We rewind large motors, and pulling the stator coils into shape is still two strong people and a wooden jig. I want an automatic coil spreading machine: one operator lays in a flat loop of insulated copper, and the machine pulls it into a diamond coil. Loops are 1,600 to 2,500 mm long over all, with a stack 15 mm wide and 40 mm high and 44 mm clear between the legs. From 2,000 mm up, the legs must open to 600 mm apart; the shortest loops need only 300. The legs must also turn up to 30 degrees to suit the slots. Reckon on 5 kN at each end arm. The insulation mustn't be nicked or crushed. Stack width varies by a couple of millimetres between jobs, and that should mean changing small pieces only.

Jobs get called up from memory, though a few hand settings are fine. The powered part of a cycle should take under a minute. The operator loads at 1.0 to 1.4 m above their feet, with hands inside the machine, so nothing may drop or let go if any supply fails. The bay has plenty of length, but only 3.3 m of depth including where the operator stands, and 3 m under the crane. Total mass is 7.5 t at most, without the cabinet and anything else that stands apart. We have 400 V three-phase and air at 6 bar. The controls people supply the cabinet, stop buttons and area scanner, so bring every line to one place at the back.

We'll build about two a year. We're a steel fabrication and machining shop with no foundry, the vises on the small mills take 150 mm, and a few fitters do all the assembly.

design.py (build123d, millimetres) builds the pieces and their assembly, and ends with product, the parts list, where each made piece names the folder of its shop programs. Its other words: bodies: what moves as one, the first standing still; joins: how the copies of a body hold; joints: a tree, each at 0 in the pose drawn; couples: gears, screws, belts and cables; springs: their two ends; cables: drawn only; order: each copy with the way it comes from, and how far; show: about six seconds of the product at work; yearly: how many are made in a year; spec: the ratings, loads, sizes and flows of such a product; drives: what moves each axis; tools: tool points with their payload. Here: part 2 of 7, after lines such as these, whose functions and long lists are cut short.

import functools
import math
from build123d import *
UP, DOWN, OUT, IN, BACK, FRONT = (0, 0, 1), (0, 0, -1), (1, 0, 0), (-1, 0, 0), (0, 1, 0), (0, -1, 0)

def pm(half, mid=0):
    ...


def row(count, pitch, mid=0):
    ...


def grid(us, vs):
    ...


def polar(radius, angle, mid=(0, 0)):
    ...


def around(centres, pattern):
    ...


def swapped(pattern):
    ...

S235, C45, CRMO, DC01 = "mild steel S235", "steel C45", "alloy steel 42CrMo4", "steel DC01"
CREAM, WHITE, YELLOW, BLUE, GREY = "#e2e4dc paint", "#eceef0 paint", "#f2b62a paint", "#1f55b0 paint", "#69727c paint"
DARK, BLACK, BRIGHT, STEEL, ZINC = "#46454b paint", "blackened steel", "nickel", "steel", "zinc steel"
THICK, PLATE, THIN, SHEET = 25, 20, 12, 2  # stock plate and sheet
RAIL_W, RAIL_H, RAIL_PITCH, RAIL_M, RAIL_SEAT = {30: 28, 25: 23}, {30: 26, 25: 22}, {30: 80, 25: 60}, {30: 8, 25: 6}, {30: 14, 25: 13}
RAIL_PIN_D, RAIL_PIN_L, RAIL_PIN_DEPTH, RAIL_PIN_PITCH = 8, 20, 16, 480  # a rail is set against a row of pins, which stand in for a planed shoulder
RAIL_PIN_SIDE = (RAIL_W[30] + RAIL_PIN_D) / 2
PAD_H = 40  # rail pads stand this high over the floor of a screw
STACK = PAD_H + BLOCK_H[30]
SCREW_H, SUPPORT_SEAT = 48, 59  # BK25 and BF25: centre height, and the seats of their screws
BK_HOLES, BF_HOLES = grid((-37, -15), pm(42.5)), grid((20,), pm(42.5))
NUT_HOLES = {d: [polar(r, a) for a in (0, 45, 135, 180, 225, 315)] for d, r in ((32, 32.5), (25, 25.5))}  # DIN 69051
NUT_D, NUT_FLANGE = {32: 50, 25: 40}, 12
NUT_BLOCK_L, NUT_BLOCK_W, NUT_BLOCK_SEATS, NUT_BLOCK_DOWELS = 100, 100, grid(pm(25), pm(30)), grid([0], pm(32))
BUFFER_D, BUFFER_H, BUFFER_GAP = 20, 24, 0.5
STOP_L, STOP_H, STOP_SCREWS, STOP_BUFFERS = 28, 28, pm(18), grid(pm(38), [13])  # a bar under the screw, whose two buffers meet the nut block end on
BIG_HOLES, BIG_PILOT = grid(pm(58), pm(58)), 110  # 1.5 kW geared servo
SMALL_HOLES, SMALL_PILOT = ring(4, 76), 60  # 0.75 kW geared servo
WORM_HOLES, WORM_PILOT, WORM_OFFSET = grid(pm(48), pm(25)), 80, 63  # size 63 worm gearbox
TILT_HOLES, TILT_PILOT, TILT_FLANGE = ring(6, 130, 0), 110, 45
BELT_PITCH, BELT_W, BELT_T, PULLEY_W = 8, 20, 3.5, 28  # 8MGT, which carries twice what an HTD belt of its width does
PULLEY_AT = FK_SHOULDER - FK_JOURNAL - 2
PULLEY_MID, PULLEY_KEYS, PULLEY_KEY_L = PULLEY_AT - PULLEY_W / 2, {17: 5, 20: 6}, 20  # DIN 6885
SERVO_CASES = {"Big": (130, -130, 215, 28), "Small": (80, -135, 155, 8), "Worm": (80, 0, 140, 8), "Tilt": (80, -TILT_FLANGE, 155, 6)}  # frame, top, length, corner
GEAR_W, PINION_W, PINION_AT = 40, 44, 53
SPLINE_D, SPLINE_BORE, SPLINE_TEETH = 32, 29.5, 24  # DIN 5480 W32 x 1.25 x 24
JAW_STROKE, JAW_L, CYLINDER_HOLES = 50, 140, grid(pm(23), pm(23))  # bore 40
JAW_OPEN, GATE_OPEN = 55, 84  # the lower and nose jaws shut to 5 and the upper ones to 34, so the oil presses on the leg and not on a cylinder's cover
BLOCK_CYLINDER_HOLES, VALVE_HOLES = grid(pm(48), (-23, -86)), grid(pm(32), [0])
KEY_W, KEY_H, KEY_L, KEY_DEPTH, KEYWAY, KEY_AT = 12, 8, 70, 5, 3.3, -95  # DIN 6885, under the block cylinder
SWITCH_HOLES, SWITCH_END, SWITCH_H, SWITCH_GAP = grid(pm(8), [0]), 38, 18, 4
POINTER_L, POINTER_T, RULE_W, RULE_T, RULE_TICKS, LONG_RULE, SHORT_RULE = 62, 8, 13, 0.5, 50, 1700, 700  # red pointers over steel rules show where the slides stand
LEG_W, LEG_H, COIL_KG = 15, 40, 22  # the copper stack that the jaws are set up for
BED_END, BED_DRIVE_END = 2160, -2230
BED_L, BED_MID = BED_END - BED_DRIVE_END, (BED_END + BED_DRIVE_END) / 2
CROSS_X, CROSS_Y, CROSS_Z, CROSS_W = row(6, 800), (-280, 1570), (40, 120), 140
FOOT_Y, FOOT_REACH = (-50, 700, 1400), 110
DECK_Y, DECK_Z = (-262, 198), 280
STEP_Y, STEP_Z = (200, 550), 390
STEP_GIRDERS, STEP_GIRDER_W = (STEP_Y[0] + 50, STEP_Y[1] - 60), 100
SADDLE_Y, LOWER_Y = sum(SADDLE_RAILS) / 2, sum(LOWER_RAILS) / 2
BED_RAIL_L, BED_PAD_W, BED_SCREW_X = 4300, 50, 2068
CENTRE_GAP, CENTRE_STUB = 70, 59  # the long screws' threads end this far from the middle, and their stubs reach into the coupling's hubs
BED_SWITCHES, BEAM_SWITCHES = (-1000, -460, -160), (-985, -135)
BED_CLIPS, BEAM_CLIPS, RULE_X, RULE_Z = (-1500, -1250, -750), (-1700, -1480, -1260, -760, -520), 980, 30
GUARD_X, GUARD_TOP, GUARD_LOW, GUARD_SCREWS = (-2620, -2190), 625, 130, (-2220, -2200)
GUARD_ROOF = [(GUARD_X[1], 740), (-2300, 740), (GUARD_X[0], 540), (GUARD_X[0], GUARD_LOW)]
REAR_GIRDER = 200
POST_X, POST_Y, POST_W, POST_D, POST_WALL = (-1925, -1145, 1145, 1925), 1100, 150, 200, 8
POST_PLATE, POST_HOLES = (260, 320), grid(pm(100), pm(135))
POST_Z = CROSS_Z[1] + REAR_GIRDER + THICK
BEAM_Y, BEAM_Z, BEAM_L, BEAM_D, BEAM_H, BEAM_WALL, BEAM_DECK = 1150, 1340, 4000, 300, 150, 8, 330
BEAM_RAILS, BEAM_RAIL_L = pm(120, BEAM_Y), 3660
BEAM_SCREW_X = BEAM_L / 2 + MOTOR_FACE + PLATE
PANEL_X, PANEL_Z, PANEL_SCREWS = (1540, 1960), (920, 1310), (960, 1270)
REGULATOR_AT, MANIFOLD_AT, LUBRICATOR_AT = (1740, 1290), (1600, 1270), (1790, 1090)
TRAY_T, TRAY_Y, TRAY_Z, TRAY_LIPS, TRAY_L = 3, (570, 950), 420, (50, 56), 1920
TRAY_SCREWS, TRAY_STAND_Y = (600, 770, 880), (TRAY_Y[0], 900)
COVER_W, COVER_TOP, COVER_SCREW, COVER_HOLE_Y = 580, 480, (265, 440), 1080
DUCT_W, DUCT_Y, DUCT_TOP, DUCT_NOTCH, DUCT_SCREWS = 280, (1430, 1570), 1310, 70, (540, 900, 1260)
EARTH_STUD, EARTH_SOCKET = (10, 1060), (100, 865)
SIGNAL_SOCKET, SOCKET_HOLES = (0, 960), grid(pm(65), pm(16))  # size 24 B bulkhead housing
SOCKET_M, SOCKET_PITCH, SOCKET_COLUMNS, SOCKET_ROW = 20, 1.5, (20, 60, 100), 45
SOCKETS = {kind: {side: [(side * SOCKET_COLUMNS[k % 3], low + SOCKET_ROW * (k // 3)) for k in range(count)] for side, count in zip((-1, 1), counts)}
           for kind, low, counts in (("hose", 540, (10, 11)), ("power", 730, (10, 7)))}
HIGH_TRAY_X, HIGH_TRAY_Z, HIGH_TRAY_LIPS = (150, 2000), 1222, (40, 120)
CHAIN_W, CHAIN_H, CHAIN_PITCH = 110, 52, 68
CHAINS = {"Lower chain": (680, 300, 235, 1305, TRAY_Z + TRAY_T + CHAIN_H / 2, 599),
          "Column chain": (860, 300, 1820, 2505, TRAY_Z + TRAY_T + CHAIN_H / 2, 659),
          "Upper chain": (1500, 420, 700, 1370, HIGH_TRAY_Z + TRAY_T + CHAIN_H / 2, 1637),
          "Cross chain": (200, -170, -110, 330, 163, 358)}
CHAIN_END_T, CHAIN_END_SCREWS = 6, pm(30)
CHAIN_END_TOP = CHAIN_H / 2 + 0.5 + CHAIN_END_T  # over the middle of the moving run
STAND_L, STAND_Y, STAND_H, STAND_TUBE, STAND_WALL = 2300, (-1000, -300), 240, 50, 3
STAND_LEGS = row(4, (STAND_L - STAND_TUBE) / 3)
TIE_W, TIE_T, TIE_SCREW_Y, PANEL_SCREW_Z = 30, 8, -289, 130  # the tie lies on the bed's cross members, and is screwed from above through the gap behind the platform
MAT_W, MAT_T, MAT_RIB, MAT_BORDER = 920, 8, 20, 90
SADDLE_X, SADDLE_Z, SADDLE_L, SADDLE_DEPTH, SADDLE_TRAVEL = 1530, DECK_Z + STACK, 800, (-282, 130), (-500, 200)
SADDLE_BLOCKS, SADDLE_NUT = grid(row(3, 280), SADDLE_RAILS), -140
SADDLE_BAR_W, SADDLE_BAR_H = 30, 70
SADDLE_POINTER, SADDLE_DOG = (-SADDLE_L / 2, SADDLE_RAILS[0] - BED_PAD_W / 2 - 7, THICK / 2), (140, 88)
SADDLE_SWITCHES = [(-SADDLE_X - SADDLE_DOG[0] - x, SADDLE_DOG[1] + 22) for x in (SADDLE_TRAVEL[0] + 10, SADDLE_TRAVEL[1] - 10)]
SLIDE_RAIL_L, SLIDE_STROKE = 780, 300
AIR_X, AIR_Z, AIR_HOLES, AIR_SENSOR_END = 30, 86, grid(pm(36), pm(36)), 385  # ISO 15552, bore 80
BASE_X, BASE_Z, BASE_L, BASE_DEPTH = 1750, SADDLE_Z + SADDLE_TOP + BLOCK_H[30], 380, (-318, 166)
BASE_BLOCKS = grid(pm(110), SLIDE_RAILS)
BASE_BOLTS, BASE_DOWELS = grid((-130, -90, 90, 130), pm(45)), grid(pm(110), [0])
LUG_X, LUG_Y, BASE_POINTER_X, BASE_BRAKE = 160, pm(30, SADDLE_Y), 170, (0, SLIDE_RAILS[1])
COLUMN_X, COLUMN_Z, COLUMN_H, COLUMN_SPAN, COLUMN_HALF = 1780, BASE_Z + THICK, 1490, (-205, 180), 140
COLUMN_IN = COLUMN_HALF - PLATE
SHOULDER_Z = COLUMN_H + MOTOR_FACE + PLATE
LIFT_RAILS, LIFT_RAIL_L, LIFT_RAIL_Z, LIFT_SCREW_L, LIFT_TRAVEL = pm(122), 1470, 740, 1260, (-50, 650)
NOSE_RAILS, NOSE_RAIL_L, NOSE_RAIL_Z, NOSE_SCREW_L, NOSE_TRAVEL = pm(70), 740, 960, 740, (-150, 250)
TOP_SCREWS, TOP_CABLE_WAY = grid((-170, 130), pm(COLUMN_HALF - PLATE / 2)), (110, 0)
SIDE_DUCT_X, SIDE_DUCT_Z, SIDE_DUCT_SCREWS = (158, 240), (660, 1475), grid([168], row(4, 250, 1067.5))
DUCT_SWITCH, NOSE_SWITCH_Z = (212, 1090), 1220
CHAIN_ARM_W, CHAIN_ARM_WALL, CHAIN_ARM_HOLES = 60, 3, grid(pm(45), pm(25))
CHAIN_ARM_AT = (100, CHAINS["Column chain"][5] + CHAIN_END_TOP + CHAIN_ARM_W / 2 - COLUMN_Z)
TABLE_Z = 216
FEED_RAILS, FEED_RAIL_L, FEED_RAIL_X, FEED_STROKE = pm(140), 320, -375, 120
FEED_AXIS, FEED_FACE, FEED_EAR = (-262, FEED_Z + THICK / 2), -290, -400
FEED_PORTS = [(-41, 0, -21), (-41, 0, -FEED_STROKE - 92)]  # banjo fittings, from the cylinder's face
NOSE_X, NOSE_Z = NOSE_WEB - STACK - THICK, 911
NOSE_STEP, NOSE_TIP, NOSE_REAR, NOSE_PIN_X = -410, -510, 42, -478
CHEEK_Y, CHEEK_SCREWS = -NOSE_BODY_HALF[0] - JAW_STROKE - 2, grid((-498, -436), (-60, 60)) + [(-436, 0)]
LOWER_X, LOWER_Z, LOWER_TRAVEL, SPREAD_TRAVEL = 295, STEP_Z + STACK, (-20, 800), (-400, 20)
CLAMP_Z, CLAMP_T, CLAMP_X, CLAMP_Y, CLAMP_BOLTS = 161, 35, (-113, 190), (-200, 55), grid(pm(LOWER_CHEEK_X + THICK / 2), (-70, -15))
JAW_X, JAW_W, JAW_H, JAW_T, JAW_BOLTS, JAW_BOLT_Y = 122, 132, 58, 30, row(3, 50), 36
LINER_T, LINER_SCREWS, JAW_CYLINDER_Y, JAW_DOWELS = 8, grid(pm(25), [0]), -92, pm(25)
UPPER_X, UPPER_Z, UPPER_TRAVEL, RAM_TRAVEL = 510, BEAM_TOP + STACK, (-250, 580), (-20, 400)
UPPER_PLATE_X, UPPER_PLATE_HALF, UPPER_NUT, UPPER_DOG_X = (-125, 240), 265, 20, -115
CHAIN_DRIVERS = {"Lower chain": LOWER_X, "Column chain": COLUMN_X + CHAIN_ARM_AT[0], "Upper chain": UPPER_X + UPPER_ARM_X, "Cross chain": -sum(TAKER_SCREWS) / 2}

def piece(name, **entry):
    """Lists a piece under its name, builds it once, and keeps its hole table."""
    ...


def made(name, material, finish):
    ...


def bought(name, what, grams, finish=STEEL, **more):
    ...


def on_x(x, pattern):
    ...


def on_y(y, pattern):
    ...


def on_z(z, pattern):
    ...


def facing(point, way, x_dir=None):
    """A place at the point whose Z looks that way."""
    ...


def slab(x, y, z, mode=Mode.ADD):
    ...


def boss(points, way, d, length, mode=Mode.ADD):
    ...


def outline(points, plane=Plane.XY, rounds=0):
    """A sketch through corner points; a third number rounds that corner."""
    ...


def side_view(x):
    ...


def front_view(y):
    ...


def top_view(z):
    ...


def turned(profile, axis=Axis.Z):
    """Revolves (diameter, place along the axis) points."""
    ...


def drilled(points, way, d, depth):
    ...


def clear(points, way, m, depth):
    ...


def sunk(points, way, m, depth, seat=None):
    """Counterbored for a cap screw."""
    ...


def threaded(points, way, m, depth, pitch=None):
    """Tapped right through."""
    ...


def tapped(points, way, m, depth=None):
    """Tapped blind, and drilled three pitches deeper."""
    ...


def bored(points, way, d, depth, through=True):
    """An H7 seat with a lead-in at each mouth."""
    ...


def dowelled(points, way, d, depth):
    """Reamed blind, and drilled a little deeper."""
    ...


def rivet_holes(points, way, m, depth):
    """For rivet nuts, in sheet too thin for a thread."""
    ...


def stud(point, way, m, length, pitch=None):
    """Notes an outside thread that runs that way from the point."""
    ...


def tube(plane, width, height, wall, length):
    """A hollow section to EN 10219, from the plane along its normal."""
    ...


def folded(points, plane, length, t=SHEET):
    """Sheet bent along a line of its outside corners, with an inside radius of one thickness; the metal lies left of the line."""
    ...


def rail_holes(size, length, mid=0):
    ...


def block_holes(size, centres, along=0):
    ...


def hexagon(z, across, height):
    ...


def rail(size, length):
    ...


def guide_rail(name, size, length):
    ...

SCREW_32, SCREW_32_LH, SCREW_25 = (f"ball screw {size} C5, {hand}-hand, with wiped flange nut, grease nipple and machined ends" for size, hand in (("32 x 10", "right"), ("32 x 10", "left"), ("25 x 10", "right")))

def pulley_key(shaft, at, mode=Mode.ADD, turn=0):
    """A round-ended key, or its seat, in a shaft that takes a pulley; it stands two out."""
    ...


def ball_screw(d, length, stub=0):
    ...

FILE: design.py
@made("Nut block", C45, BLACK)
def make_nut_block():
    top = STACK - SCREW_H
    with BuildPart() as p:
        slab(pm(NUT_BLOCK_L / 2), pm(NUT_BLOCK_W / 2), (2 - SCREW_H, top))
        bored([(-NUT_BLOCK_L / 2, 0, 0)], IN, NUT_D[32], NUT_BLOCK_L)
        tapped(on_x(-NUT_BLOCK_L / 2, NUT_HOLES[32]), IN, 8, 13)
        tapped(on_z(top, NUT_BLOCK_SEATS), UP, 8, 14)
        dowelled(on_z(top, NUT_BLOCK_DOWELS), UP, 12, 20)
    return p.part


@made("Stop bar", S235, CREAM)
def make_stop_bar():
    """From the foot of the face that carries its buffers."""
    with BuildPart() as p:
        slab((-STOP_L, 0), pm(NUT_BLOCK_W / 2), (0, STOP_H))
        sunk(on_z(STOP_H, grid([-STOP_L / 2], STOP_SCREWS)), UP, 12, STOP_H)
        tapped(on_x(0, STOP_BUFFERS), OUT, 8, 15)
    return p.part


# ================================================================ servos: mounting face on z = 0, output toward +Z
BIG_SERVO = "geared AC servo motor 1.5 kW 400 V, 7.2 N m at 2000 rpm, 3000 rpm at most, planetary gearbox 5:1, brake 24 V, multi-turn absolute encoder, shaft seal"
SMALL_SERVO = "geared AC servo motor 0.75 kW 400 V, 2.4 N m at 3000 rpm, 4500 rpm at most, planetary gearbox 10:1, brake 24 V, multi-turn absolute encoder, shaft seal"
WORM_SERVO = "geared AC servo motor 0.75 kW 400 V, 2.4 N m at 3000 rpm, 4500 rpm at most, worm gearbox size 63, 7.5:1, brake 24 V, multi-turn absolute encoder, shaft seals"
TILT_SERVO = "geared AC servo motor 0.75 kW 400 V, 2.4 N m at 3000 rpm, planetary gearbox 150:1 with splined shaft, 320 N m, brake 24 V, multi-turn absolute encoder, shaft seal"


def servo_socket(kind):
    """The mouth of the one socket for power, brake and encoder; it looks toward +Y."""
    frame, top, length, _ = SERVO_CASES[kind]
    return Vector(0, frame / 2 + 18, top - 0.8 * length + 18)


def servo_case(kind):
    """Stator case, brake and encoder cap."""
    frame, top, length, corner = SERVO_CASES[kind]
    cap = 0.2 * length
    with BuildSketch(top_view(top)) as section:
        Rectangle(frame, frame)
        chamfer(section.vertices(), corner)
    extrude(section.sketch, length - cap, dir=DOWN)
    boss([(0, 0, top - length)], UP, 0.85 * frame, cap)
    boss([servo_socket(kind)], FRONT, 26, 18)


def output_shaft(d, start, end):
    """With the collar that runs in the gearbox's own bearings."""
    turned([(0, start), (d + 12, start), (d + 12, start + 20), (d, start + 20), (d, end - 1), (d - 2, end), (0, end)])


def output_room(d, start, end):
    boss([(0, 0, start - 0.03)], UP, d + 12.06, 20.06, Mode.SUBTRACT)
    boss([(0, 0, start)], UP, d + 0.06, end - start, Mode.SUBTRACT)


@bought("Big gearbox", BIG_SERVO, 6400, "aluminium")
def make_big_gearbox():
    with BuildPart() as p:
        slab(pm(70), pm(70), (-14, 0))
        chamfer(p.edges().filter_by(Axis.Z), 4)
        boss([(0, 0, 0)], UP, BIG_PILOT - 0.04, 7)
        boss([(0, 0, 0)], DOWN, 115, 130)
        output_room(32, -40, 7)
        clear(on_z(-14, BIG_HOLES), DOWN, 10, 14)
    return p.part


@bought("Big servo", BIG_SERVO, 9300, DARK)
def make_big_servo():
    with BuildPart() as p:
        servo_case("Big")
    return p.part


@bought("Big output", BIG_SERVO, 800)
def make_big_output():
    with BuildPart() as p:
        output_shaft(32, -40, 63)
    return p.part


@bought("Small gearbox", SMALL_SERVO, 2900, "aluminium")
def make_small_gearbox():
    with BuildPart() as p:
        slab(pm(45), pm(45), (-135, 0))
        chamfer(p.edges().filter_by(Axis.Z), 8)
        boss([(0, 0, 0)], UP, SMALL_PILOT - 0.04, 6)
        output_room(20, -35, 6)
        tapped(on_z(0, SMALL_HOLES), UP, 6)
    return p.part


@bought("Small servo", SMALL_SERVO, 3700, DARK)
def make_small_servo():
    with BuildPart() as p:
        servo_case("Small")
    return p.part


@bought("Small output", SMALL_SERVO, 380)
def make_small_output():
    with BuildPart() as p:
        output_shaft(20, -35, PULLEY_W - PULLEY_AT)
        pulley_key(20, -PULLEY_MID, Mode.SUBTRACT, 90)
    return p.part


@bought("Worm gearbox", WORM_SERVO, 6000, "#2f6fd0 paint")
def make_worm_gearbox():
    """The worm lies toward -Y, along X."""
    with BuildPart() as p:
        slab(pm(68), (-WORM_OFFSET - 55, 72), (-100, 0))
        fillet(p.edges().filter_by(Axis.Z), 10)
        for y in row(4, 16, -WORM_OFFSET - 20):  # cooling grooves
            slab(pm(52), pm(4, y), (-5, 0), Mode.SUBTRACT)
        boss([(0, 0, 0)], UP, WORM_PILOT - 0.04, 6)
        output_room(20, -35, 6)
        tapped(on_z(0, WORM_HOLES), UP, 8)
    return p.part


@bought("Worm servo", WORM_SERVO, 3400, DARK)
def make_worm_servo():
    with BuildPart() as p:
        servo_case("Worm")
    return p.part


@bought("Worm output", WORM_SERVO, 380)
def make_worm_output():
    with BuildPart() as p:
        output_shaft(20, -35, PULLEY_W - PULLEY_AT)
        pulley_key(20, -PULLEY_MID, Mode.SUBTRACT, 90)
    return p.part


@bought("Tilt gearbox", TILT_SERVO, 4300, DARK)
def make_tilt_gearbox():
    nose = PINION_AT - 3
    with BuildPart() as p:
        turned([(0, -22), (144, -22), (144, 0), (TILT_PILOT - 0.04, 0), (TILT_PILOT - 0.04, nose - 1), (TILT_PILOT - 2, nose), (0, nose)])
        output_room(36, 15, nose)
        clear(on_z(0, TILT_HOLES), UP, 8, 22)
    return p.part


@bought("Tilt ring", TILT_SERVO, 950, "#c2182e paint")
def make_tilt_ring():
    with BuildPart() as p:
        turned([(0, -TILT_FLANGE), (142, -TILT_FLANGE), (146, 2 - TILT_FLANGE), (146, -22), (0, -22)])
        clear(on_z(-22, TILT_HOLES), UP, 8, TILT_FLANGE - 22)
    return p.part


@bought("Tilt servo", TILT_SERVO, 3700, "#5d5c66 paint")
def make_tilt_servo():
    with BuildPart() as p:
        servo_case("Tilt")
        slab(pm(44), pm(44), (-TILT_FLANGE - 28, -TILT_FLANGE))
    return p.part


def spline(play=0):
    """Its involute flanks are drawn straight"""
    root, tip = SPLINE_BORE / 2 - 0.25 - play, SPLINE_D / 2 - play
    return [polar(r, 360 * k / SPLINE_TEETH + a) for k in range(SPLINE_TEETH) for r, a in ((root, -5), (tip, -2.2), (tip, 2.2), (root, 5))]


@bought("Tilt output", TILT_SERVO, 750)
def make_tilt_output():
    end = PINION_AT + PINION_W - 1
    with BuildPart() as p:
        turned([(0, 15), (48, 15), (48, 35), (36, 35), (36, PINION_AT), (0, PINION_AT)])
        extrude(outline(spline(0.1), top_view(PINION_AT)), end - PINION_AT, dir=UP)
        tapped([(0, 0, end)], UP, 8)
    return p.part


# ================================================================ cylinders: front face on z = 0, rod toward +Z
def cylinder_room(bore, rod, stroke, head):
    boss([(0, 0, -head)], DOWN, bore + 0.06, stroke + 25, Mode.SUBTRACT)
    boss([(0, 0, -head)], UP, rod + 0.06, head + 15, Mode.SUBTRACT)


def piston_rod(bore, rod, back, tip, m, nose=0):
    """The piston's back lies at z = back; the tip is tapped, or has a threaded nose."""
    with BuildPart() as p:
        turned([(0, back), (bore, back), (bore, back + 24), (rod, back + 24), (rod, tip - 1), (rod - 2, tip), (0, tip)])
        if nose:
            boss([(0, 0, tip)], UP, m, nose)
            stud((0, 0, tip), UP, m, nose)
        else:
            tapped([(0, 0, tip)], UP, m)
    return p.part


AIR_CYLINDER = "air cylinder ISO 15552, bore 80, stroke 300, 0.6 MPa, cushioned, with exhaust throttles, a 24 V position sensor over its whole stroke, female rod thread"


@bought("Air cylinder", AIR_CYLINDER, 4300, "aluminium")
def make_air_cylinder():
    length = SLIDE_STROKE + 128
    with BuildPart() as p:
        slab(pm(47), pm(47), (-length, 0))
        fillet(p.edges().filter_by(Axis.Z), 8)
        boss([(0, 0, 0)], UP, 44.9, 15)
        slab((-59, -47), pm(8), (-AIR_SENSOR_END, -45))  # the sensor
        cylinder_room(80, 25, SLIDE_STROKE, 55)
        tapped(on_z(0, AIR_HOLES), UP, 10, 20)
    return p.part


@bought("Air piston", AIR_CYLINDER, 1900, "chrome")
def make_air_piston():
    return piston_rod(80, 25, -79.5, BASE_X + LUG_X - THICK / 2 - SADDLE_X - AIR_X, 12)


FEED_CYLINDER = "hydraulic tie-rod cylinder, bore 40, rod 22, stroke 120, 14 MPa, polyurethane seals, ports G1/4"
JAW_CYLINDER = "compact hydraulic cylinder, bore 40, rod 22, stroke 50, 14 MPa, pilot-operated check valve, ports G1/4"
BLOCK_CYLINDER = "hydraulic block cylinder, bore 50, rod 28, stroke 50, 14 MPa, cross keyway, polyurethane seals, ports G1/4"


@bought("Feed cylinder", FEED_CYLINDER, 4100, DARK)
def make_feed_cylinder():
    length = FEED_STROKE + 110
    with BuildPart() as p:
        slab(pm(32), pm(32), (-42, 0))
        slab(pm(32), pm(32), (-length, 36 - length))
        boss([(0, 0, 0)], DOWN, 50, length)
        boss(on_z(0, CYLINDER_HOLES), DOWN, 8, length)
        boss([(-32, y, z) for _, y, z in FEED_PORTS], IN, 20, 18)
        cylinder_room(40, 22, FEED_STROKE, 42)
        tapped(on_z(0, CYLINDER_HOLES), UP, 8)
    return p.part


@bought("Feed piston", FEED_CYLINDER, 1000, "chrome")
def make_feed_piston():
    return piston_rod(40, 22, -66.5 - FEED_STROKE, FEED_FACE - FEED_EAR, 12, 18)


@bought("Jaw cylinder", JAW_CYLINDER, 3300, "#cfd0d6 paint")
def make_jaw_cylinder():
    with BuildPart() as p:
        slab(pm(32), pm(32), (-JAW_L, 0))
        chamfer(p.edges().filter_by(Axis.Z), 3)
        cylinder_room(40, 22, JAW_STROKE, 25)
        sunk(on_z(-JAW_L, CYLINDER_HOLES), DOWN, 6, JAW_L, JAW_L - 45)
    return p.part


@bought("Nose piston", JAW_CYLINDER, 780, "chrome")
def make_nose_piston():
    return piston_rod(40, 22, -49.5, NOSE_REAR - CHEEK_Y, 12)


@bought("Gate piston", JAW_CYLINDER, 520, "chrome")
def make_gate_piston():
    return piston_rod(40, 22, -49.5 - JAW_STROKE, THICK + 5, 16, 20)


@bought("Block cylinder", BLOCK_CYLINDER, 8200, DARK)
def make_block_cylinder():
    """It stands on y = -JAW_H / 2."""
    with BuildPart() as p:
        slab(pm(JAW_W / 2), (-JAW_H / 2, 96 - JAW_H / 2), (CLAMP_Y[0] - JAW_CYLINDER_Y, 0))
        chamfer(p.edges().filter_by(Axis.Z).group_by(Axis.Y)[-1], 4)
        cylinder_room(50, 28, JAW_STROKE, 22)
        slab(pm(JAW_W / 2), (-JAW_H / 2, KEYWAY - JAW_H / 2), pm(KEY_W / 2, KEY_AT), Mode.SUBTRACT)
        sunk(on_y(96 - JAW_H / 2, BLOCK_CYLINDER_HOLES), BACK, 10, 96, 56)
    return p.part


@bought("Block piston", BLOCK_CYLINDER, 760, "chrome")
def make_block_piston():
    return piston_rod(50, 28, -46.5 - JAW_STROKE, LEG_W / 2 - JAW_OPEN - LINER_T - JAW_T - JAW_CYLINDER_Y, 16, 22)


# ================================================================ valves and switches, standing on z = 0, and chains, at their own heights
@bought("Check valve", "double pilot-operated check valve, 21 MPa, with two G1/4 hose fittings", 2100, "#a9a8b2 paint")
def make_check_valve():
    with BuildPart() as p:
        slab(pm(43), pm(28), (0, 76))
        chamfer(p.edges().filter_by(Axis.Z), 3)
        boss(on_z(76, grid(pm(14), [0])), UP, 22, 30)
        sunk(on_z(76, VALVE_HOLES), UP, 6, 76, 46)
    return p.part


def proximity_switch():
    with BuildPart() as p:
        slab(pm(14), (-7, 7), (0, 6))
        slab(pm(14), (7, SWITCH_END), (0, SWITCH_H))
        clear(on_z(6, SWITCH_HOLES), UP, 4, 6)
    return p.part


@bought("End switch", "inductive proximity switch 24 V 10 mA, PNP, block type, senses 8 mm from its end", 35, "#2c302c plastic")
def make_end_switch():
    return proximity_switch()


@bought("Top switch", "inductive proximity switch 24 V 10 mA, PNP, block type, senses 8 mm from its top", 35, "#2c302c plastic")
def make_top_switch():
    return proximity_switch()


@bought("Grease nipple", "grease nipple M6 with red cap", 6, "#e0201c plastic")
def make_grease_nipple():
    with BuildPart() as p:
        turned([(0, -6), (6, -6), (6, 0), (16, 0), (16, 13), (11, 18), (0, 18)])
        stud((0, 0, 0), DOWN, 6, 6)
    return p.part


@made("Pointer", S235, "#e0201c paint")
def make_pointer():
    """It points toward -Y."""
    half = [(13, 7), (13, -7), (5, -15), (5, 12 - POINTER_L), (0.5, -POINTER_L)]
    with BuildPart() as p:
        extrude(outline(half + [(-x, y) for x, y in half[::-1]]), POINTER_T)
        clear(on_z(POINTER_T, SWITCH_HOLES), UP, 4, POINTER_T)
    return p.part


def rule(length):
    with BuildPart() as p:
        slab(pm(length / 2), pm(RULE_W / 2), (0, RULE_T))
        with Locations(*on_z(RULE_T, grid(row(length // RULE_TICKS, RULE_TICKS), [0]))):  # only every fiftieth tick is drawn
            Box(1, RULE_W - 4, 0.3, mode=Mode.SUBTRACT)
    return p.part


@bought("Long rule", "self-adhesive steel rule 13 x 1700, in millimetres", 60, "#f2f2ee paint")
def make_long_rule():
    return rule(LONG_RULE)


@bought("Short rule", "self-adhesive steel rule 13 x 700, in millimetres", 25, "#f2f2ee paint")
def make_short_rule():
    return rule(SHORT_RULE)


@bought("Cable clip", "screw-on cable clip 20 x 12, for M4", 3, "#232326 plastic", material="PA6")
def make_cable_clip():
    """From the hole in its ear."""
    with BuildPart() as p:
        slab((6, 18), pm(13, -7), (0, 17))
        slab((6, 18), pm(10.5, -7), (2.5, 14.5), Mode.SUBTRACT)
        slab(pm(6), pm(6), (0, 2.5))
        clear([(0, 0, 2.5)], UP, 4, 2.5)
    return p.part


def chain_line(name):
    """The pins of a chain as (x, z), from its moving end round the bend to its fixed end."""
    _, fixed, moving, bend, low, high = CHAINS[name]
    radius = (high - low) / 2
    links = round(math.pi * radius / CHAIN_PITCH)
    run = lambda start: [bend - k * CHAIN_PITCH for k in range(1, int((bend - start - 30) // CHAIN_PITCH) + 1)]
    return [(x, high) for x in run(moving)[::-1]] + [polar(radius, 90 - 180 * k / links, (bend, low + radius)) for k in range(links + 1)] + [(x, low) for x in run(fixed)]


def chain(name):
    _, fixed, moving, bend, low, high = CHAINS[name]
    radius, pins = (high - low) / 2, chain_line(name)
    with BuildSketch() as band:
        with Locations((bend, low + radius)):
            Circle(radius + CHAIN_H / 2)
            Circle(radius - CHAIN_H / 2, mode=Mode.SUBTRACT)
            Rectangle(2 * radius, 4 * radius, align=(Align.MAX, Align.CENTER), mode=Mode.SUBTRACT)
        for start, z in ((fixed, low), (moving, high)):
            with Locations((bend, z)):
                Rectangle(bend - start, CHAIN_H, align=(Align.MAX, Align.CENTER))
    with BuildSketch() as bars:
        for a, b in zip(pins, pins[1:]):
            turn = math.degrees(math.atan2(b[1] - a[1], b[0] - a[0]))
            sag = radius - math.sqrt(radius ** 2 - math.dist(a, b) ** 2 / 4) if abs(a[1] - b[1]) > 0.01 else 0
            with Locations(Pos((a[0] + b[0]) / 2, (a[1] + b[1]) / 2) * Rot(0, 0, turn)):
                with Locations((0, sag + CHAIN_H / 2 - 6), (0, sag - CHAIN_H / 2 + 6)):
                    Rectangle(26, 5)
    with BuildPart() as p:
        for y in (CHAIN_W / 2, 10 - CHAIN_W / 2):
            extrude(front_view(y) * band.sketch, 10, dir=FRONT)
        extrude(front_view(CHAIN_W / 2 - 10) * bars.sketch, CHAIN_W - 20, dir=FRONT)
        slab((fixed, fixed + 28), pm(CHAIN_W / 2), (low - CHAIN_H / 2, low - CHAIN_H / 2 + 4))
        clear(on_z(low - CHAIN_H / 2 + 4, chain_screws(name)), UP, 5, 4)
        boss(on_y(-CHAIN_W / 2, seen_pins(name)), BACK, 12, 6, Mode.SUBTRACT)
        boss(on_y(CHAIN_W / 2, seen_pins(name)), FRONT, 12, 6, Mode.SUBTRACT)
    return p.part


def seen_pins(name):
    """Those that stand clear of the tray and of the moving end."""
    return [pin for pin in chain_line(name)[1:] if pin[1] > CHAINS[name][4] + 1]


def chain_screws(name):
    return grid([CHAINS[name][1] + 14], pm(38))


def chain_end(name):
    """The moving end bracket: its cheeks snap over the pins of the last link, and its carriage's arm is screwed to its top."""
    (pin, level), x, inside = chain_line(name)[0], CHAIN_DRIVERS[name], CHAIN_W / 2 + 2.03
    with BuildPart() as p:
        slab(pm(12, x), pm(inside), (level + CHAIN_END_TOP - CHAIN_END_T, level + CHAIN_END_TOP))
        for side in (-1, 1):
            slab((min(x - 12, pin - 20), max(x + 12, pin + 20)), (side * inside, side * (inside + 4)), (level - CHAIN_H / 2, level + CHAIN_END_TOP))
            boss([(pin, side * (inside + 4), level)], (0, side, 0), 22, 2)
        threaded(on_z(level + CHAIN_END_TOP, grid([x], CHAIN_END_SCREWS)), UP, 5, CHAIN_END_T)
    return p.part


def cable_chain(name, grams, part=""):
    _, _, _, _, low, high = CHAINS[name]
    return bought(name + part, f"cable chain {CHAIN_H} x {CHAIN_W}, pitch {CHAIN_PITCH}, R{round((high - low) / 2)}, with end brackets, strain relief and dividers", grams, "#232326 plastic", material="PA6-GF30")


@cable_chain("Lower chain", 4600)
def make_lower_chain():
    return chain("Lower chain")


@cable_chain("Column chain", 6500)
def make_column_chain():
    return chain("Column chain")


@cable_chain("Upper chain", 4400)
def make_upper_chain():
    return chain("Upper chain")


@cable_chain("Cross chain", 2500)
def make_cross_chain():
    return chain("Cross chain")


@cable_chain("Lower chain", 90, " end")
def make_lower_chain_end():
    return chain_end("Lower chain")


@cable_chain("Column chain", 90, " end")
def make_column_chain_end():
    return chain_end("Column chain")


@cable_chain("Upper chain", 90, " end")
def make_upper_chain_end():
    return chain_end("Upper chain")


@cable_chain("Cross chain", 90, " end")
def make_cross_chain_end():
    return chain_end("Cross chain")


@bought("Chain pin", "locking pin for cable chain links", 2, "#f5c020 plastic", material="acetal (POM)")
def make_chain_pin():
    with BuildPart() as p:
        turned([(0, -6), (12, -6), (12, 0), (22, 0), (20, 2), (0, 2)])
    return p.part


# ================================================================ bed: tube and plate, MAG welded, then drilled
# Every weldment of the machine is stress relieved at 600 C. Only then are its rail seats ground in one setting, its holes tapped and its bearing seats bored in line.
# The feet of the screw supports and the top of each nut block are ground to suit at assembly, which brings screw and rails into line.
@made("Cross member", S235, CREAM)
def make_cross_member():
    with BuildPart() as p:
        tube(front_view(0), CROSS_W, CROSS_Z[1] - CROSS_Z[0], 6, CROSS_Y[1] - CROSS_Y[0])
    return p.part


@made("Cross cap", S235, CREAM)
def make_cross_cap():
    """From the top of its cross member's end."""
    with BuildPart() as p:
        slab(pm(CROSS_W / 2 - 2), (-PLATE, 0), (CROSS_Z[0] + 2 - CROSS_Z[1], 0))
        fillet(p.edges().filter_by(Axis.Y), 10)
        tapped([(0, TIE_SCREW_Y - CROSS_Y[0], 0)], UP, 8)
    return p.part


@made("Foot plate", S235, CREAM)
def make_foot_plate():
    with BuildPart() as p:
        slab((-CROSS_W / 2 - 10, FOOT_REACH + 40), pm(50), (-PLATE, 0))
        fillet(p.edges().filter_by(Axis.Z), 10)
        threaded([(FOOT_REACH, 0, 0)], UP, 24, PLATE)
    return p.part


@bought("Levelling foot", "levelling foot M24 x 80, pad 100", 1100, ZINC)
def make_levelling_foot():
    with BuildPart() as p:
        turned([(0, 0), (100, 0), (100, 8), (40, 14), (24, 14), (24, 80), (0, 80)])
        hexagon(80, 17, 14)
        stud((0, 0, 14), UP, 24, 66)
    return p.part


@piece("Foot nut", bought="ISO4032 M24")
def make_foot_nut():
    with BuildPart() as p:
        hexagon(0, 36, 21.5)
        boss([(0, 0, 0)], UP, 24, 21.5, Mode.SUBTRACT)
    return p.part


def girder(width, height, wall, length=BED_L):
    with BuildPart() as p:
        tube(side_view(-length / 2), width, height, wall, length)
    return p.part


@made("Front girder", S235, CREAM)
def make_front_girder():
    return girder(120, DECK_Z - PLATE - CROSS_Z[1], 10)


@made("Step girder", S235, CREAM)
def make_step_girder():
    return girder(STEP_GIRDER_W, STEP_Z - PLATE - CROSS_Z[1], 10)


@made("Rear girder", S235, CREAM)
def make_rear_girder():
    return girder(REAR_GIRDER, REAR_GIRDER, 10)


def support_holes(end, y):
    """Under a pair of long screws that meet in the middle."""
    half = [(end - x, y + v) for x, v in BK_HOLES] + [(CENTRE_GAP - x, y + v) for x, v in BF_HOLES]
    return half + [(-x, v) for x, v in half]


def stop_places(nut, travel):
    """Along a screw: the faces of its two stop bars."""
    reach = NUT_BLOCK_L / 2 + BUFFER_H + BUFFER_GAP
    return nut + travel[0] - reach, nut + travel[1] + reach


def stop_holes(nut, travel):
    """Along and across a screw."""
    low, high = stop_places(nut, travel)
    return grid((low - STOP_L / 2, high + STOP_L / 2), STOP_SCREWS)


def deck_stops(nut, travel, y):
    return [(side * x, y + v) for side in (-1, 1) for x, v in stop_holes(nut, travel)]


def switch_holes(place):
    return [(place * Pos(u, v, 0)).position for u, v in SWITCH_HOLES]


def nut_block_dowels(points, way):
    bored(points, way, 12, THICK)


def switch_seat(place, through=0):
    way = Plane(place).z_dir
    threaded(switch_holes(place), way, 4, through) if through else tapped(switch_holes(place), way, 4)


@made("Front deck", S235, CREAM)
def make_front_deck():
    with BuildPart() as p:
        slab((BED_DRIVE_END, BED_END), DECK_Y, (-PLATE, 0))
        threaded(on_z(0, support_holes(BED_SCREW_X, SADDLE_Y)), UP, 10, PLATE)
        threaded(on_z(0, deck_stops(SADDLE_X + SADDLE_NUT, SADDLE_TRAVEL, SADDLE_Y)), UP, 12, PLATE)
        for place in on_z(0, SADDLE_SWITCHES):
            switch_seat(facing(place, UP))
        tapped(on_y(DECK_Y[0], grid(GUARD_SCREWS, [-PLATE / 2])), FRONT, 6)
    return p.part


@made("Step deck", S235, CREAM)
def make_step_deck():
    with BuildPart() as p:
        slab((BED_DRIVE_END, BED_END), STEP_Y, (-PLATE, 0))
        threaded(on_z(0, support_holes(BED_SCREW_X, LOWER_Y)), UP, 10, PLATE)
        threaded(on_z(0, deck_stops(LOWER_X, LOWER_TRAVEL, LOWER_Y)), UP, 12, PLATE)
        tapped(on_y(STEP_Y[1], grid(GUARD_SCREWS, [-PLATE / 2])), BACK, 6)
        tapped(on_y(STEP_Y[0], grid(BED_CLIPS, [-PLATE / 2])), FRONT, 4)
        for x in BED_SWITCHES:
            switch_seat(facing((x, STEP_Y[0], -PLATE / 2), FRONT))
    return p.part


def pad_pins(length, y=0):
    return grid(row(int((length - 200) // RAIL_PIN_PITCH) + 1, RAIL_PIN_PITCH), [y + RAIL_PIN_SIDE])


def rail_pad(length, width, height=PAD_H, pinned=False):
    with BuildPart() as p:
        slab(pm(length / 2), pm(width / 2), (0, height))
        tapped(on_z(height, grid(rail_holes(30, length), [0])), UP, RAIL_M[30])
        if pinned:
            dowelled(on_z(height, pad_pins(length)), UP, RAIL_PIN_D, RAIL_PIN_DEPTH)
    return p.part


@made("Bed pad", S235, CREAM)
def make_bed_pad():
    return rail_pad(BED_RAIL_L, BED_PAD_W, pinned=True)


@guide_rail("Bed rail", 30, BED_RAIL_L)
def make_bed_rail():
    return rail(30, BED_RAIL_L)


@made("Motor plate", S235, CREAM)
def make_motor_plate():
    with BuildPart() as p:
        slab((-PLATE, 0), pm(100), (-130, 80))
        chamfer(p.edges().filter_by(Axis.X).group_by(Axis.Z)[-1], 15)
        bored([(-PLATE, 0, 0)], IN, BIG_PILOT, PLATE)
        threaded(on_x(-PLATE, BIG_HOLES), IN, 10, PLATE)
    return p.part


@bought("Bed screw", SCREW_32, 12600)
def make_bed_screw():
    return ball_screw(32, BED_SCREW_X - CENTRE_GAP, CENTRE_STUB)


@bought("Bed screw LH", SCREW_32_LH, 12600)
def make_bed_screw_lh():
    return ball_screw(32, BED_SCREW_X - CENTRE_GAP, CENTRE_STUB)


@made("Motor guard", DC01, YELLOW)
def make_motor_guard():
    front = DECK_Y[0] - SHEET
    with BuildPart() as p:
        folded([(DECK_Y[1], GUARD_TOP), (front, GUARD_TOP), (front, 10)], side_view(GUARD_X[0]), GUARD_X[1] - GUARD_X[0])
        clear(on_y(front, grid(GUARD_SCREWS, [DECK_Z - PLATE / 2])), FRONT, 6, SHEET)
    return p.part


def guard_wall(low):
    top = GUARD_TOP - SHEET
    extrude(outline([(DECK_Y[0], low), (DECK_Y[1], low), (DECK_Y[1], top), (DECK_Y[0], top, 3)], side_view(0)), SHEET, dir=OUT)


@made("Guard end", DC01, YELLOW)
def make_guard_end():
    with BuildPart() as p:
        guard_wall(GUARD_LOW)
        with BuildSketch(side_view(0)):
            with Locations(*grid([SADDLE_Y], row(7, 30, 400))):
                SlotOverall(200, 8)
        extrude(amount=SHEET, mode=Mode.SUBTRACT)
    return p.part


@made("Guard apron", DC01, YELLOW)
def make_guard_apron():
    with BuildPart() as p:
        guard_wall(DECK_Z + 135)
    return p.part


@made("Guard side", DC01, YELLOW)
def make_guard_side():
    with BuildPart() as p:
        extrude(outline([*GUARD_ROOF, (GUARD_X[1], GUARD_LOW)], front_view(0)), SHEET, dir=BACK)
        clear(on_y(0, grid(GUARD_SCREWS, [STEP_Z - PLATE / 2])), FRONT, 6, SHEET)
    return p.part


@made("Guard roof", DC01, YELLOW)
def make_guard_roof():
    with BuildPart() as p:
        folded(GUARD_ROOF, front_view(STEP_Y[1]), STEP_Y[1] - STEP_Y[0])
    return p.part


# ================================================================ rear portal
def post_plate(thickness):
    slab(pm(POST_PLATE[0] / 2), pm(POST_PLATE[1] / 2), (0, thickness))


@made("Post pad", S235, CREAM)
def make_post_pad():
    with BuildPart() as p:
        post_plate(THICK)
        threaded(on_z(THICK, POST_HOLES), UP, 16, THICK)
    return p.part


@made("Post foot", S235, CREAM)
def make_post_foot():
    with BuildPart() as p:
        post_plate(PLATE)
        clear(on_z(PLATE, POST_HOLES), UP, 16, PLATE)
    return p.part


@made("Post head", S235, CREAM)
def make_post_head():
    with BuildPart() as p:
        slab(pm(POST_W / 2 + 30), pm(BEAM_D / 2 + 10, BEAM_Y - POST_Y), (-THICK, 0))  # it carries both webs of the beam
    return p.part


@made("Post", S235, CREAM)
def make_post():
    """From the beam's underside."""
    with BuildPart() as p:
        tube(top_view(POST_Z + PLATE - BEAM_Z), POST_W, POST_D, POST_WALL, BEAM_Z - THICK - POST_Z - PLATE)
        threaded(on_y(-POST_D / 2, grid([0], [z - BEAM_Z for z in PANEL_SCREWS])), FRONT, 6, POST_WALL)
    return p.part


@made("Beam", S235, CREAM)
def make_beam():
    return girder(BEAM_D, BEAM_H, BEAM_WALL, BEAM_L)


@made("Beam diaphragm", S235, CREAM)
def make_beam_diaphragm():
    """Welded all round from the open end, over each outer post: it keeps the box square under the rams' twist."""
    half, height = BEAM_D / 2 - BEAM_WALL - 0.5, BEAM_H - 2 * BEAM_WALL - 1
    with BuildPart() as p:
        slab(pm(THIN / 2), pm(half), (0, height))
        fillet(p.edges().filter_by(Axis.X), BEAM_WALL)
        drilled([(THIN / 2, 0, height / 2)], OUT, 30, THIN)  # vents the beam in the furnace
    return p.part


@made("Beam rib", S235, CREAM)
def make_beam_rib():
    with BuildPart() as p:
        slab(pm(PLATE / 2), (-THIN, 0), (16, BEAM_H))
    return p.part


@made("Beam deck", S235, CREAM)
def make_beam_deck():
    with BuildPart() as p:
        slab(pm(BEAM_L / 2), pm(BEAM_DECK / 2), (-PLATE, 0))
        threaded(on_z(0, support_holes(BEAM_SCREW_X, 0)), UP, 10, PLATE)
        threaded(on_z(0, deck_stops(UPPER_X + UPPER_NUT, UPPER_TRAVEL, 0)), UP, 12, PLATE)
        tapped(on_y(-BEAM_DECK / 2, grid(BEAM_CLIPS, [-PLATE / 2])), FRONT, 4)
        for x in BEAM_SWITCHES:
            switch_seat(facing((x, -BEAM_DECK / 2, -PLATE / 2), FRONT))
    return p.part


@made("Beam pad", S235, CREAM)
def make_beam_pad():
    return rail_pad(BEAM_RAIL_L, BED_PAD_W, pinned=True)


@guide_rail("Beam rail", 30, BEAM_RAIL_L)
def make_beam_rail():
    return rail(30, BEAM_RAIL_L)


@bought("Beam screw", SCREW_32, 11200)
def make_beam_screw():
    return ball_screw(32, BEAM_SCREW_X - CENTRE_GAP, CENTRE_STUB)


@bought("Beam screw LH", SCREW_32_LH, 11200)
def make_beam_screw_lh():
    return ball_screw(32, BEAM_SCREW_X - CENTRE_GAP, CENTRE_STUB)


def unit_holes(at):
    return grid(pm(22, at[0]), [at[1]])

@made("Air panel", S235, CREAM)
def make_air_panel():
    with BuildPart() as p:
        slab(PANEL_X, (-4, 0), PANEL_Z)
        fillet(p.edges().filter_by(Axis.Y), 5)
        clear(on_y(-4, grid(POST_X[-1:], PANEL_SCREWS)), FRONT, 6, 4)
        rivet_holes(on_y(-4, unit_holes(REGULATOR_AT) + unit_holes(MANIFOLD_AT) + unit_holes(LUBRICATOR_AT)), FRONT, 5, 4)
    return p.part


def wall_bracket():
    slab(pm(30), (-3, 0), (-30, 8))
    clear(on_y(-3, unit_holes((0, 0))), FRONT, 5, 3)


@bought("Filter regulator", "air filter regulator G3/8 with gauge, 0.6 MPa", 550, "aluminium")
def make_filter_regulator():
    with BuildPart() as p:
        wall_bracket()
        slab(pm(27), (-57, -3), (-60, -10))
        boss([(0, -30, -60)], DOWN, 46, 80)
        boss([(0, -57, -35)], FRONT, 40, 14)
    return p.part


@bought("Air valves", "manifold of two 5/3 air valves for the column slides and two 3/2 for their brakes, 24 V 2 W solenoids", 700, "#b9bbc0 paint")
def make_air_valves():
    with BuildPart() as p:
        wall_bracket()
        slab(pm(50), (-35, -3), (-60, -10))
        for x in pm(24):
            slab(pm(14, x), (-70, -35), (-85, -12))
    return p.part


@bought("Lubricator", "air line mist lubricator G3/8", 600, "#55565a paint")
def make_lubricator():
    with BuildPart() as p:
        wall_bracket()
        slab(pm(28), (-59, -3), (-30, -10))
        boss([(0, -31, -30)], DOWN, 52, 70)
    return p.part


# ================================================================ trays and duct
@made("Tray stand", S235, CREAM)
def make_tray_stand():
    """A deep web on its cross member, from the step girder to the rear girder: it closes the spreading force between bed and portal."""
    front, rear, low = STEP_GIRDERS[1] + STEP_GIRDER_W / 2, POST_Y - REAR_GIRDER / 2, CROSS_Z[1] - TRAY_Z
    under_pad = low + REAR_GIRDER - 20
    corners = [(front, low), (rear, low), (rear, under_pad), (TRAY_STAND_Y[1] + 30, under_pad), (TRAY_STAND_Y[1], 0), (TRAY_STAND_Y[0], 0), (TRAY_STAND_Y[0], -70), (front, -70)]
    with BuildPart() as p:
        extrude(outline(corners, side_view(-THIN / 2)), THIN, dir=OUT)
        tapped(on_z(0, grid([0], TRAY_SCREWS)), UP, 5)
    return p.part


@made("Step web", S235, CREAM)
def make_step_web():
    with BuildPart() as p:
        slab(pm(THIN / 2), inset(STEP_GIRDERS, STEP_GIRDER_W / 2), (CROSS_Z[1], STEP_Z - PLATE - 20))
    return p.part


def tray(y, lips, length):
    folded([(y[0], lips[0]), (y[0], 0), (y[1], 0), (y[1], lips[1])], side_view(-length / 2), length, TRAY_T)


def both_ends(pattern, middle):
    """A tray serves either half: its holes stand at both ends."""
    return sorted({(side * (x - middle), v) for x, v in pattern for side in (-1, 1)})


def chain_feet(*names):
    return [(x, CHAINS[name][0] + y) for name in names for x, y in chain_screws(name)]


@made("Bed tray", DC01, BLUE)
def make_bed_tray():
    with BuildPart() as p:
        tray(TRAY_Y, TRAY_LIPS, TRAY_L)
        clear(on_z(TRAY_T, both_ends(grid(CROSS_X[3:], TRAY_SCREWS), CROSS_X[4])), UP, 5, TRAY_T)
        rivet_holes(on_z(TRAY_T, both_ends(chain_feet("Lower chain", "Column chain"), CROSS_X[4])), UP, 5, TRAY_T)
        rivet_holes(on_y(TRAY_Y[0], both_ends([(COVER_SCREW[0], COVER_SCREW[1] - TRAY_Z)], CROSS_X[4])), FRONT, 5, TRAY_T)
    return p.part


@made("Centre cover", DC01, "#4a68ad paint")
def make_centre_cover():
    front, rear = TRAY_Y[0] - SHEET, DUCT_Y[1] + THIN
    with BuildPart() as p:
        folded([(rear, COVER_TOP), (front, COVER_TOP), (front, TRAY_Z)], side_view(-COVER_W / 2), COVER_W)
        with BuildSketch(top_view(COVER_TOP)):
            with Locations((0, rear)):
                RectangleRounded(DUCT_W - 2 * SHEET + 1, 2 * (rear - DUCT_Y[0] - 10), 10)
        extrude(amount=-SHEET, mode=Mode.SUBTRACT)
        drilled([(0, COVER_HOLE_Y, COVER_TOP)], UP, 20, SHEET)
        clear(on_y(front, grid(pm(COVER_SCREW[0]), COVER_SCREW[1:])), FRONT, 5, SHEET)
        clear(on_z(COVER_TOP, grid(pm(COVER_SCREW[0]), [rear - THIN / 2])), UP, 5, SHEET)
    return p.part


def sockets(kind):
    return SOCKETS[kind][-1] + SOCKETS[kind][1]


@made("Connector plate", S235, CREAM)
def make_connector_plate():
    wide, narrow = CROSS_X[3] + CROSS_W / 2 + 10, DUCT_W / 2 - SHEET
    half = [(wide, CROSS_Z[0] - 10), (wide, 140), (COVER_W / 2, COVER_TOP - SHEET), (narrow, COVER_TOP - SHEET), (narrow, DUCT_TOP)]
    with BuildPart() as p:
        extrude(outline(half + [(-x, z) for x, z in half[::-1]], front_view(0)), THIN, dir=BACK)
        with BuildSketch(front_view(0)):
            with Locations(SIGNAL_SOCKET):
                RectangleRounded(113, 37, 4)
        extrude(amount=-THIN, mode=Mode.SUBTRACT)
        threaded(on_y(THIN, around([SIGNAL_SOCKET], SOCKET_HOLES)), BACK, 4, THIN)
        threaded(on_y(THIN, sockets("hose") + sockets("power") + [EARTH_SOCKET]), BACK, SOCKET_M, THIN, SOCKET_PITCH)
        threaded(on_y(0, [EARTH_STUD]), FRONT, 8, THIN)  # the paint is masked round it
        tapped(on_z(COVER_TOP - SHEET, grid(pm(COVER_SCREW[0]), [THIN / 2])), UP, 5)
        for side in (-1, 1):
            tapped(on_x(side * narrow, grid([THIN / 2], DUCT_SCREWS)), (side, 0, 0), 5)
    return p.part


def bulkhead_socket():
    with BuildPart() as p:
        slab(pm(70), pm(22), (0, 5))
        slab(pm(59), pm(21), (0, 29))
        slab(pm(55), pm(17), (-30, 0))
        clear(on_z(5, SOCKET_HOLES), UP, 4, 5)
    return p.part


def round_socket(d, length):
    """It screws into the plate up to its hexagon; the lead joins it at the inner end."""
    with BuildPart() as p:
        turned([(0, -30), (SOCKET_M - 2, -30), (SOCKET_M - 2, -THIN), (SOCKET_M, -THIN), (SOCKET_M, 0), (d, 0), (d, length), (d - 5, length), (d - 5, 8), (0, 8)])
        hexagon(0, 25, 6)
        stud((0, 0, 0), DOWN, SOCKET_M, THIN, SOCKET_PITCH)
    return p.part


@bought("Power socket", "keyed hybrid supply connector socket M23, 400 V 16 A, M20 x 1.5: phases, earth, brake, encoder and screen of one motor, from its fused servo drive in the cabinet", 70, BRIGHT)
def make_power_socket():
    return round_socket(23, 26)


@bought("Earth socket", "keyed single-pole connector socket for the cabinet's 16 mm2 protective earth conductor, M20 x 1.5", 70, BRIGHT)
def make_earth_socket():
    return round_socket(21, 24)


@bought("Signal socket", "keyed heavy-duty connector socket 24 B, 108 poles, 24 V, for switches, scales, screw brakes and valves", 400, "aluminium")
def make_signal_socket():
    return bulkhead_socket()


@bought("Hose socket", "bulkhead quick coupling G1/4 for one hose, oil at 14 MPa or air, M20 x 1.5", 110, ZINC)
def make_hose_socket():
    return round_socket(22, 32)


@made("Duct", DC01, "#d5dbe3 paint")
def make_duct():
    half, rear = DUCT_W / 2, DUCT_Y[1] + THIN
    with BuildPart() as p:
        folded([(-half, rear), (-half, DUCT_Y[0]), (half, DUCT_Y[0]), (half, rear)], top_view(COVER_TOP), DUCT_TOP - COVER_TOP)
        boss([(0, DUCT_Y[0], DUCT_TOP)], BACK, DUCT_NOTCH, SHEET, Mode.SUBTRACT)
        for side in (-1, 1):
            clear(on_x(side * half, grid([rear - THIN / 2], DUCT_SCREWS)), (side, 0, 0), 5, SHEET)
    return p.part


@made("Tray arm", S235, CREAM)
def make_tray_arm():
    root = POST_Y + POST_D / 2
    with BuildPart() as p:
        extrude(outline([(root, 0), (root, -70), (DUCT_Y[1], -30), (DUCT_Y[1], 0)], side_view(-THIN / 2)), THIN, dir=OUT)
        tapped(on_z(0, grid([0], pm(25, sum(DUCT_Y) / 2))), UP, 5)
    return p.part


@made("Beam tray", DC01, BLUE)
def make_beam_tray():
    middle = sum(HIGH_TRAY_X) / 2
    with BuildPart() as p:
        tray(DUCT_Y, HIGH_TRAY_LIPS, HIGH_TRAY_X[1] - HIGH_TRAY_X[0])
        clear(on_z(TRAY_T, both_ends(grid(POST_X[2:], pm(25, sum(DUCT_Y) / 2)), middle)), UP, 5, TRAY_T)
        rivet_holes(on_z(TRAY_T, both_ends(chain_feet("Upper chain"), middle)), UP, 5, TRAY_T)
    return p.part


# ================================================================ operator's platform, in two halves
@made("Platform rail", S235, WHITE)
def make_platform_rail():
    return girder(STAND_TUBE, STAND_TUBE, STAND_WALL, STAND_L)


@made("Platform joist", S235, WHITE)
def make_platform_joist():
    return girder(STAND_TUBE, STAND_TUBE, STAND_WALL, STAND_Y[1] - STAND_Y[0] - 2 * STAND_TUBE)


@made("Platform leg", S235, WHITE)
def make_platform_leg():
    with BuildPart() as p:
        tube(Plane.XY, STAND_TUBE, STAND_TUBE, STAND_WALL, STAND_H - STAND_TUBE)
        rivet_holes([(0, STAND_TUBE / 2, PANEL_SCREW_Z)], BACK, 5, STAND_WALL)
    return p.part


@made("Platform tie", S235, WHITE)
def make_platform_tie():
    with BuildPart() as p:
        slab(pm(STAND_L / 2), (0, TIE_W), (0, TIE_T))
        clear(on_z(TIE_T, grid([x - STAND_L / 2 for x in CROSS_X[3:]], [TIE_SCREW_Y - STAND_Y[1]])), UP, 8, TIE_T)
    return p.part


@made("Platform deck", S235, WHITE)
def make_platform_deck():
    with BuildPart() as p:
        slab(pm(STAND_L / 2), STAND_Y, (0, STAND_WALL))
    return p.part


@made("Platform panel", DC01, GREY)
def make_platform_panel():
    with BuildPart() as p:
        slab(pm(STAND_L / 2 - 2), (0, SHEET), (10, STAND_H - STAND_TUBE - 2))
        clear(on_y(0, grid(STAND_LEGS, [PANEL_SCREW_Z])), FRONT, 5, SHEET)
    return p.part


@bought("Mat", "ribbed rubber floor mat 920 x 700 x 8", 5200, "#38383a rubber", material="rubber NBR")
def make_mat():
    depth = STAND_Y[1] - STAND_Y[0]
    with BuildPart() as p:
        slab(pm(MAT_W / 2 - 1), (0, depth), (0, MAT_T))
        with BuildSketch(top_view(MAT_T)):
            for start, end in ((20, MAT_BORDER - 15), (MAT_BORDER + 15, depth - 15)):
                with Locations(*grid(row(MAT_W // MAT_RIB - 2, MAT_RIB), [(start + end) / 2])):
                    Rectangle(MAT_RIB / 2, end - start)
        extrude(amount=-MAT_T / 2, mode=Mode.SUBTRACT)
    return p.part


# ================================================================ saddle and column base
@made("Saddle deck", S235, CREAM)
def make_saddle_deck():
    with BuildPart() as p:
        slab(pm(SADDLE_L / 2), SADDLE_DEPTH, (0, THICK))
        clear(on_z(THICK, block_holes(30, SADDLE_BLOCKS)), UP, 10, THICK)
        clear(on_z(THICK, around([(SADDLE_NUT, SADDLE_Y)], NUT_BLOCK_SEATS)), UP, 8, THICK)
        nut_block_dowels(on_z(THICK, around([(SADDLE_NUT, SADDLE_Y)], NUT_BLOCK_DOWELS)), UP)
        threaded(on_z(THICK, [SADDLE_DOG]), UP, 8, THICK)
        switch_seat(facing(SADDLE_POINTER, IN, FRONT))
    return p.part


@made("Saddle bar", S235, CREAM)
def make_saddle_bar():
    return rail_pad(SADDLE_L, SADDLE_BAR_W, SADDLE_BAR_H)


@guide_rail("Slide rail", 30, SLIDE_RAIL_L)
def make_slide_rail():
    return rail(30, SLIDE_RAIL_L)


@made("Cylinder bulkhead", S235, CREAM)
def make_cylinder_bulkhead():
    with BuildPart() as p:
        slab((0, PLATE), pm(65), (THICK - AIR_Z, 48))
        drilled([(0, 0, 0)], IN, 46, PLATE)
        clear(on_x(0, AIR_HOLES), IN, 10, PLATE)
    return p.part


@made("Column base", S235, BLACK)
def make_column_base():
    with BuildPart() as p:
        slab(pm(BASE_L / 2), BASE_DEPTH, (0, THICK))
        sunk(on_z(THICK, block_holes(30, BASE_BLOCKS + [BASE_BRAKE]) + grid(pm(LUG_X), LUG_Y)), UP, 10, THICK)
        threaded(on_z(THICK, BASE_BOLTS), UP, 16, THICK)
        bored(on_z(THICK, BASE_DOWELS), UP, 12, THICK)
        for x in pm(BASE_POINTER_X):
            switch_seat(facing((x, BASE_DEPTH[0], THICK / 2), FRONT))
    return p.part


@made("Rod lug", S235, BLACK)
def make_rod_lug():
    drop = BASE_Z - SADDLE_Z - AIR_Z
    with BuildPart() as p:
        slab(pm(THICK / 2), pm(45), (-drop - 24, 0))
        tapped(on_z(0, grid([0], [y - SADDLE_Y for y in LUG_Y])), UP, 10)
        clear([(THICK / 2, 0, -drop)], OUT, 12, THICK)
    return p.part


# ================================================================ column: two plates and two webs, MAG welded on a foot
def on_column(pattern):
    return around([(BASE_X - COLUMN_X, 0)], pattern)


def lift_floor(length):
    """The support screws of an upright ball screw, as (across, height)."""
    return [(v, SHOULDER_Z - x) for x, v in BK_HOLES + around([(length, 0)], BF_HOLES)]


@made("Column foot", S235, CREAM)
def make_column_foot():
    """Welded along its top only, so that the column stands flat."""
    with BuildPart() as p:
        slab(COLUMN_SPAN, pm(COLUMN_IN), (0, THICK))
        clear(on_z(THICK, on_column(BASE_BOLTS)), UP, 16, THICK)
        bored(on_z(THICK, on_column(BASE_DOWELS)), UP, 12, THICK)
    return p.part


def column_plate():
    slab(COLUMN_SPAN, pm(PLATE / 2), (0, COLUMN_H))
    tapped(on_z(COLUMN_H, {(x, 0) for x, _ in TOP_SCREWS}), UP, 10)
    threaded(on_y(-PLATE / 2, SIDE_DUCT_SCREWS), FRONT, 5, PLATE)


@made("Column front", S235, CREAM)
def make_column_front():
    with BuildPart() as p:
        column_plate()
        threaded(on_y(-PLATE / 2, lift_floor(LIFT_SCREW_L)), FRONT, 10, PLATE)
        threaded(on_y(-PLATE / 2, swapped(stop_holes(TABLE_Z, LIFT_TRAVEL))), FRONT, 12, PLATE)
    return p.part


@made("Column back", S235, CREAM)
def make_column_back():
    with BuildPart() as p:
        column_plate()
        threaded(on_y(PLATE / 2, around([CHAIN_ARM_AT], CHAIN_ARM_HOLES)), BACK, 8, PLATE)
        switch_seat(facing((COLUMN_SPAN[0], 0, NOSE_SWITCH_Z), IN, UP))
    return p.part


@made("Nose web", S235, CREAM)
def make_nose_web():
    with BuildPart() as p:
        slab((0, PLATE), pm(COLUMN_IN), (THICK, COLUMN_H))
        threaded(on_x(0, lift_floor(NOSE_SCREW_L)), IN, 10, PLATE)
        threaded(on_x(0, swapped(stop_holes(NOSE_Z, NOSE_TRAVEL))), IN, 12, PLATE)
    return p.part


@made("Outer web", S235, CREAM)
def make_outer_web():
    with BuildPart() as p:
        slab((0, THIN), pm(COLUMN_IN), (THICK, COLUMN_H))
    return p.part


@made("Lift pad", S235, CREAM)
def make_lift_pad():
    return rail_pad(LIFT_RAIL_L, 40)


@made("Nose pad", S235, CREAM)
def make_nose_pad():
    return rail_pad(NOSE_RAIL_L, 30)


@guide_rail("Lift rail", 30, LIFT_RAIL_L)
def make_lift_rail():
    return rail(30, LIFT_RAIL_L)


@guide_rail("Nose rail", 30, NOSE_RAIL_L)
def make_nose_rail():
    return rail(30, NOSE_RAIL_L)


@bought("Lift screw", SCREW_32, 7900)
def make_lift_screw():
    return ball_screw(32, LIFT_SCREW_L)


@bought("Nose screw", SCREW_32, 4900)
def make_nose_screw():
    return ball_screw(32, NOSE_SCREW_L)


def inset(span, by=SHEET):
    return span[0] + by, span[1] - by
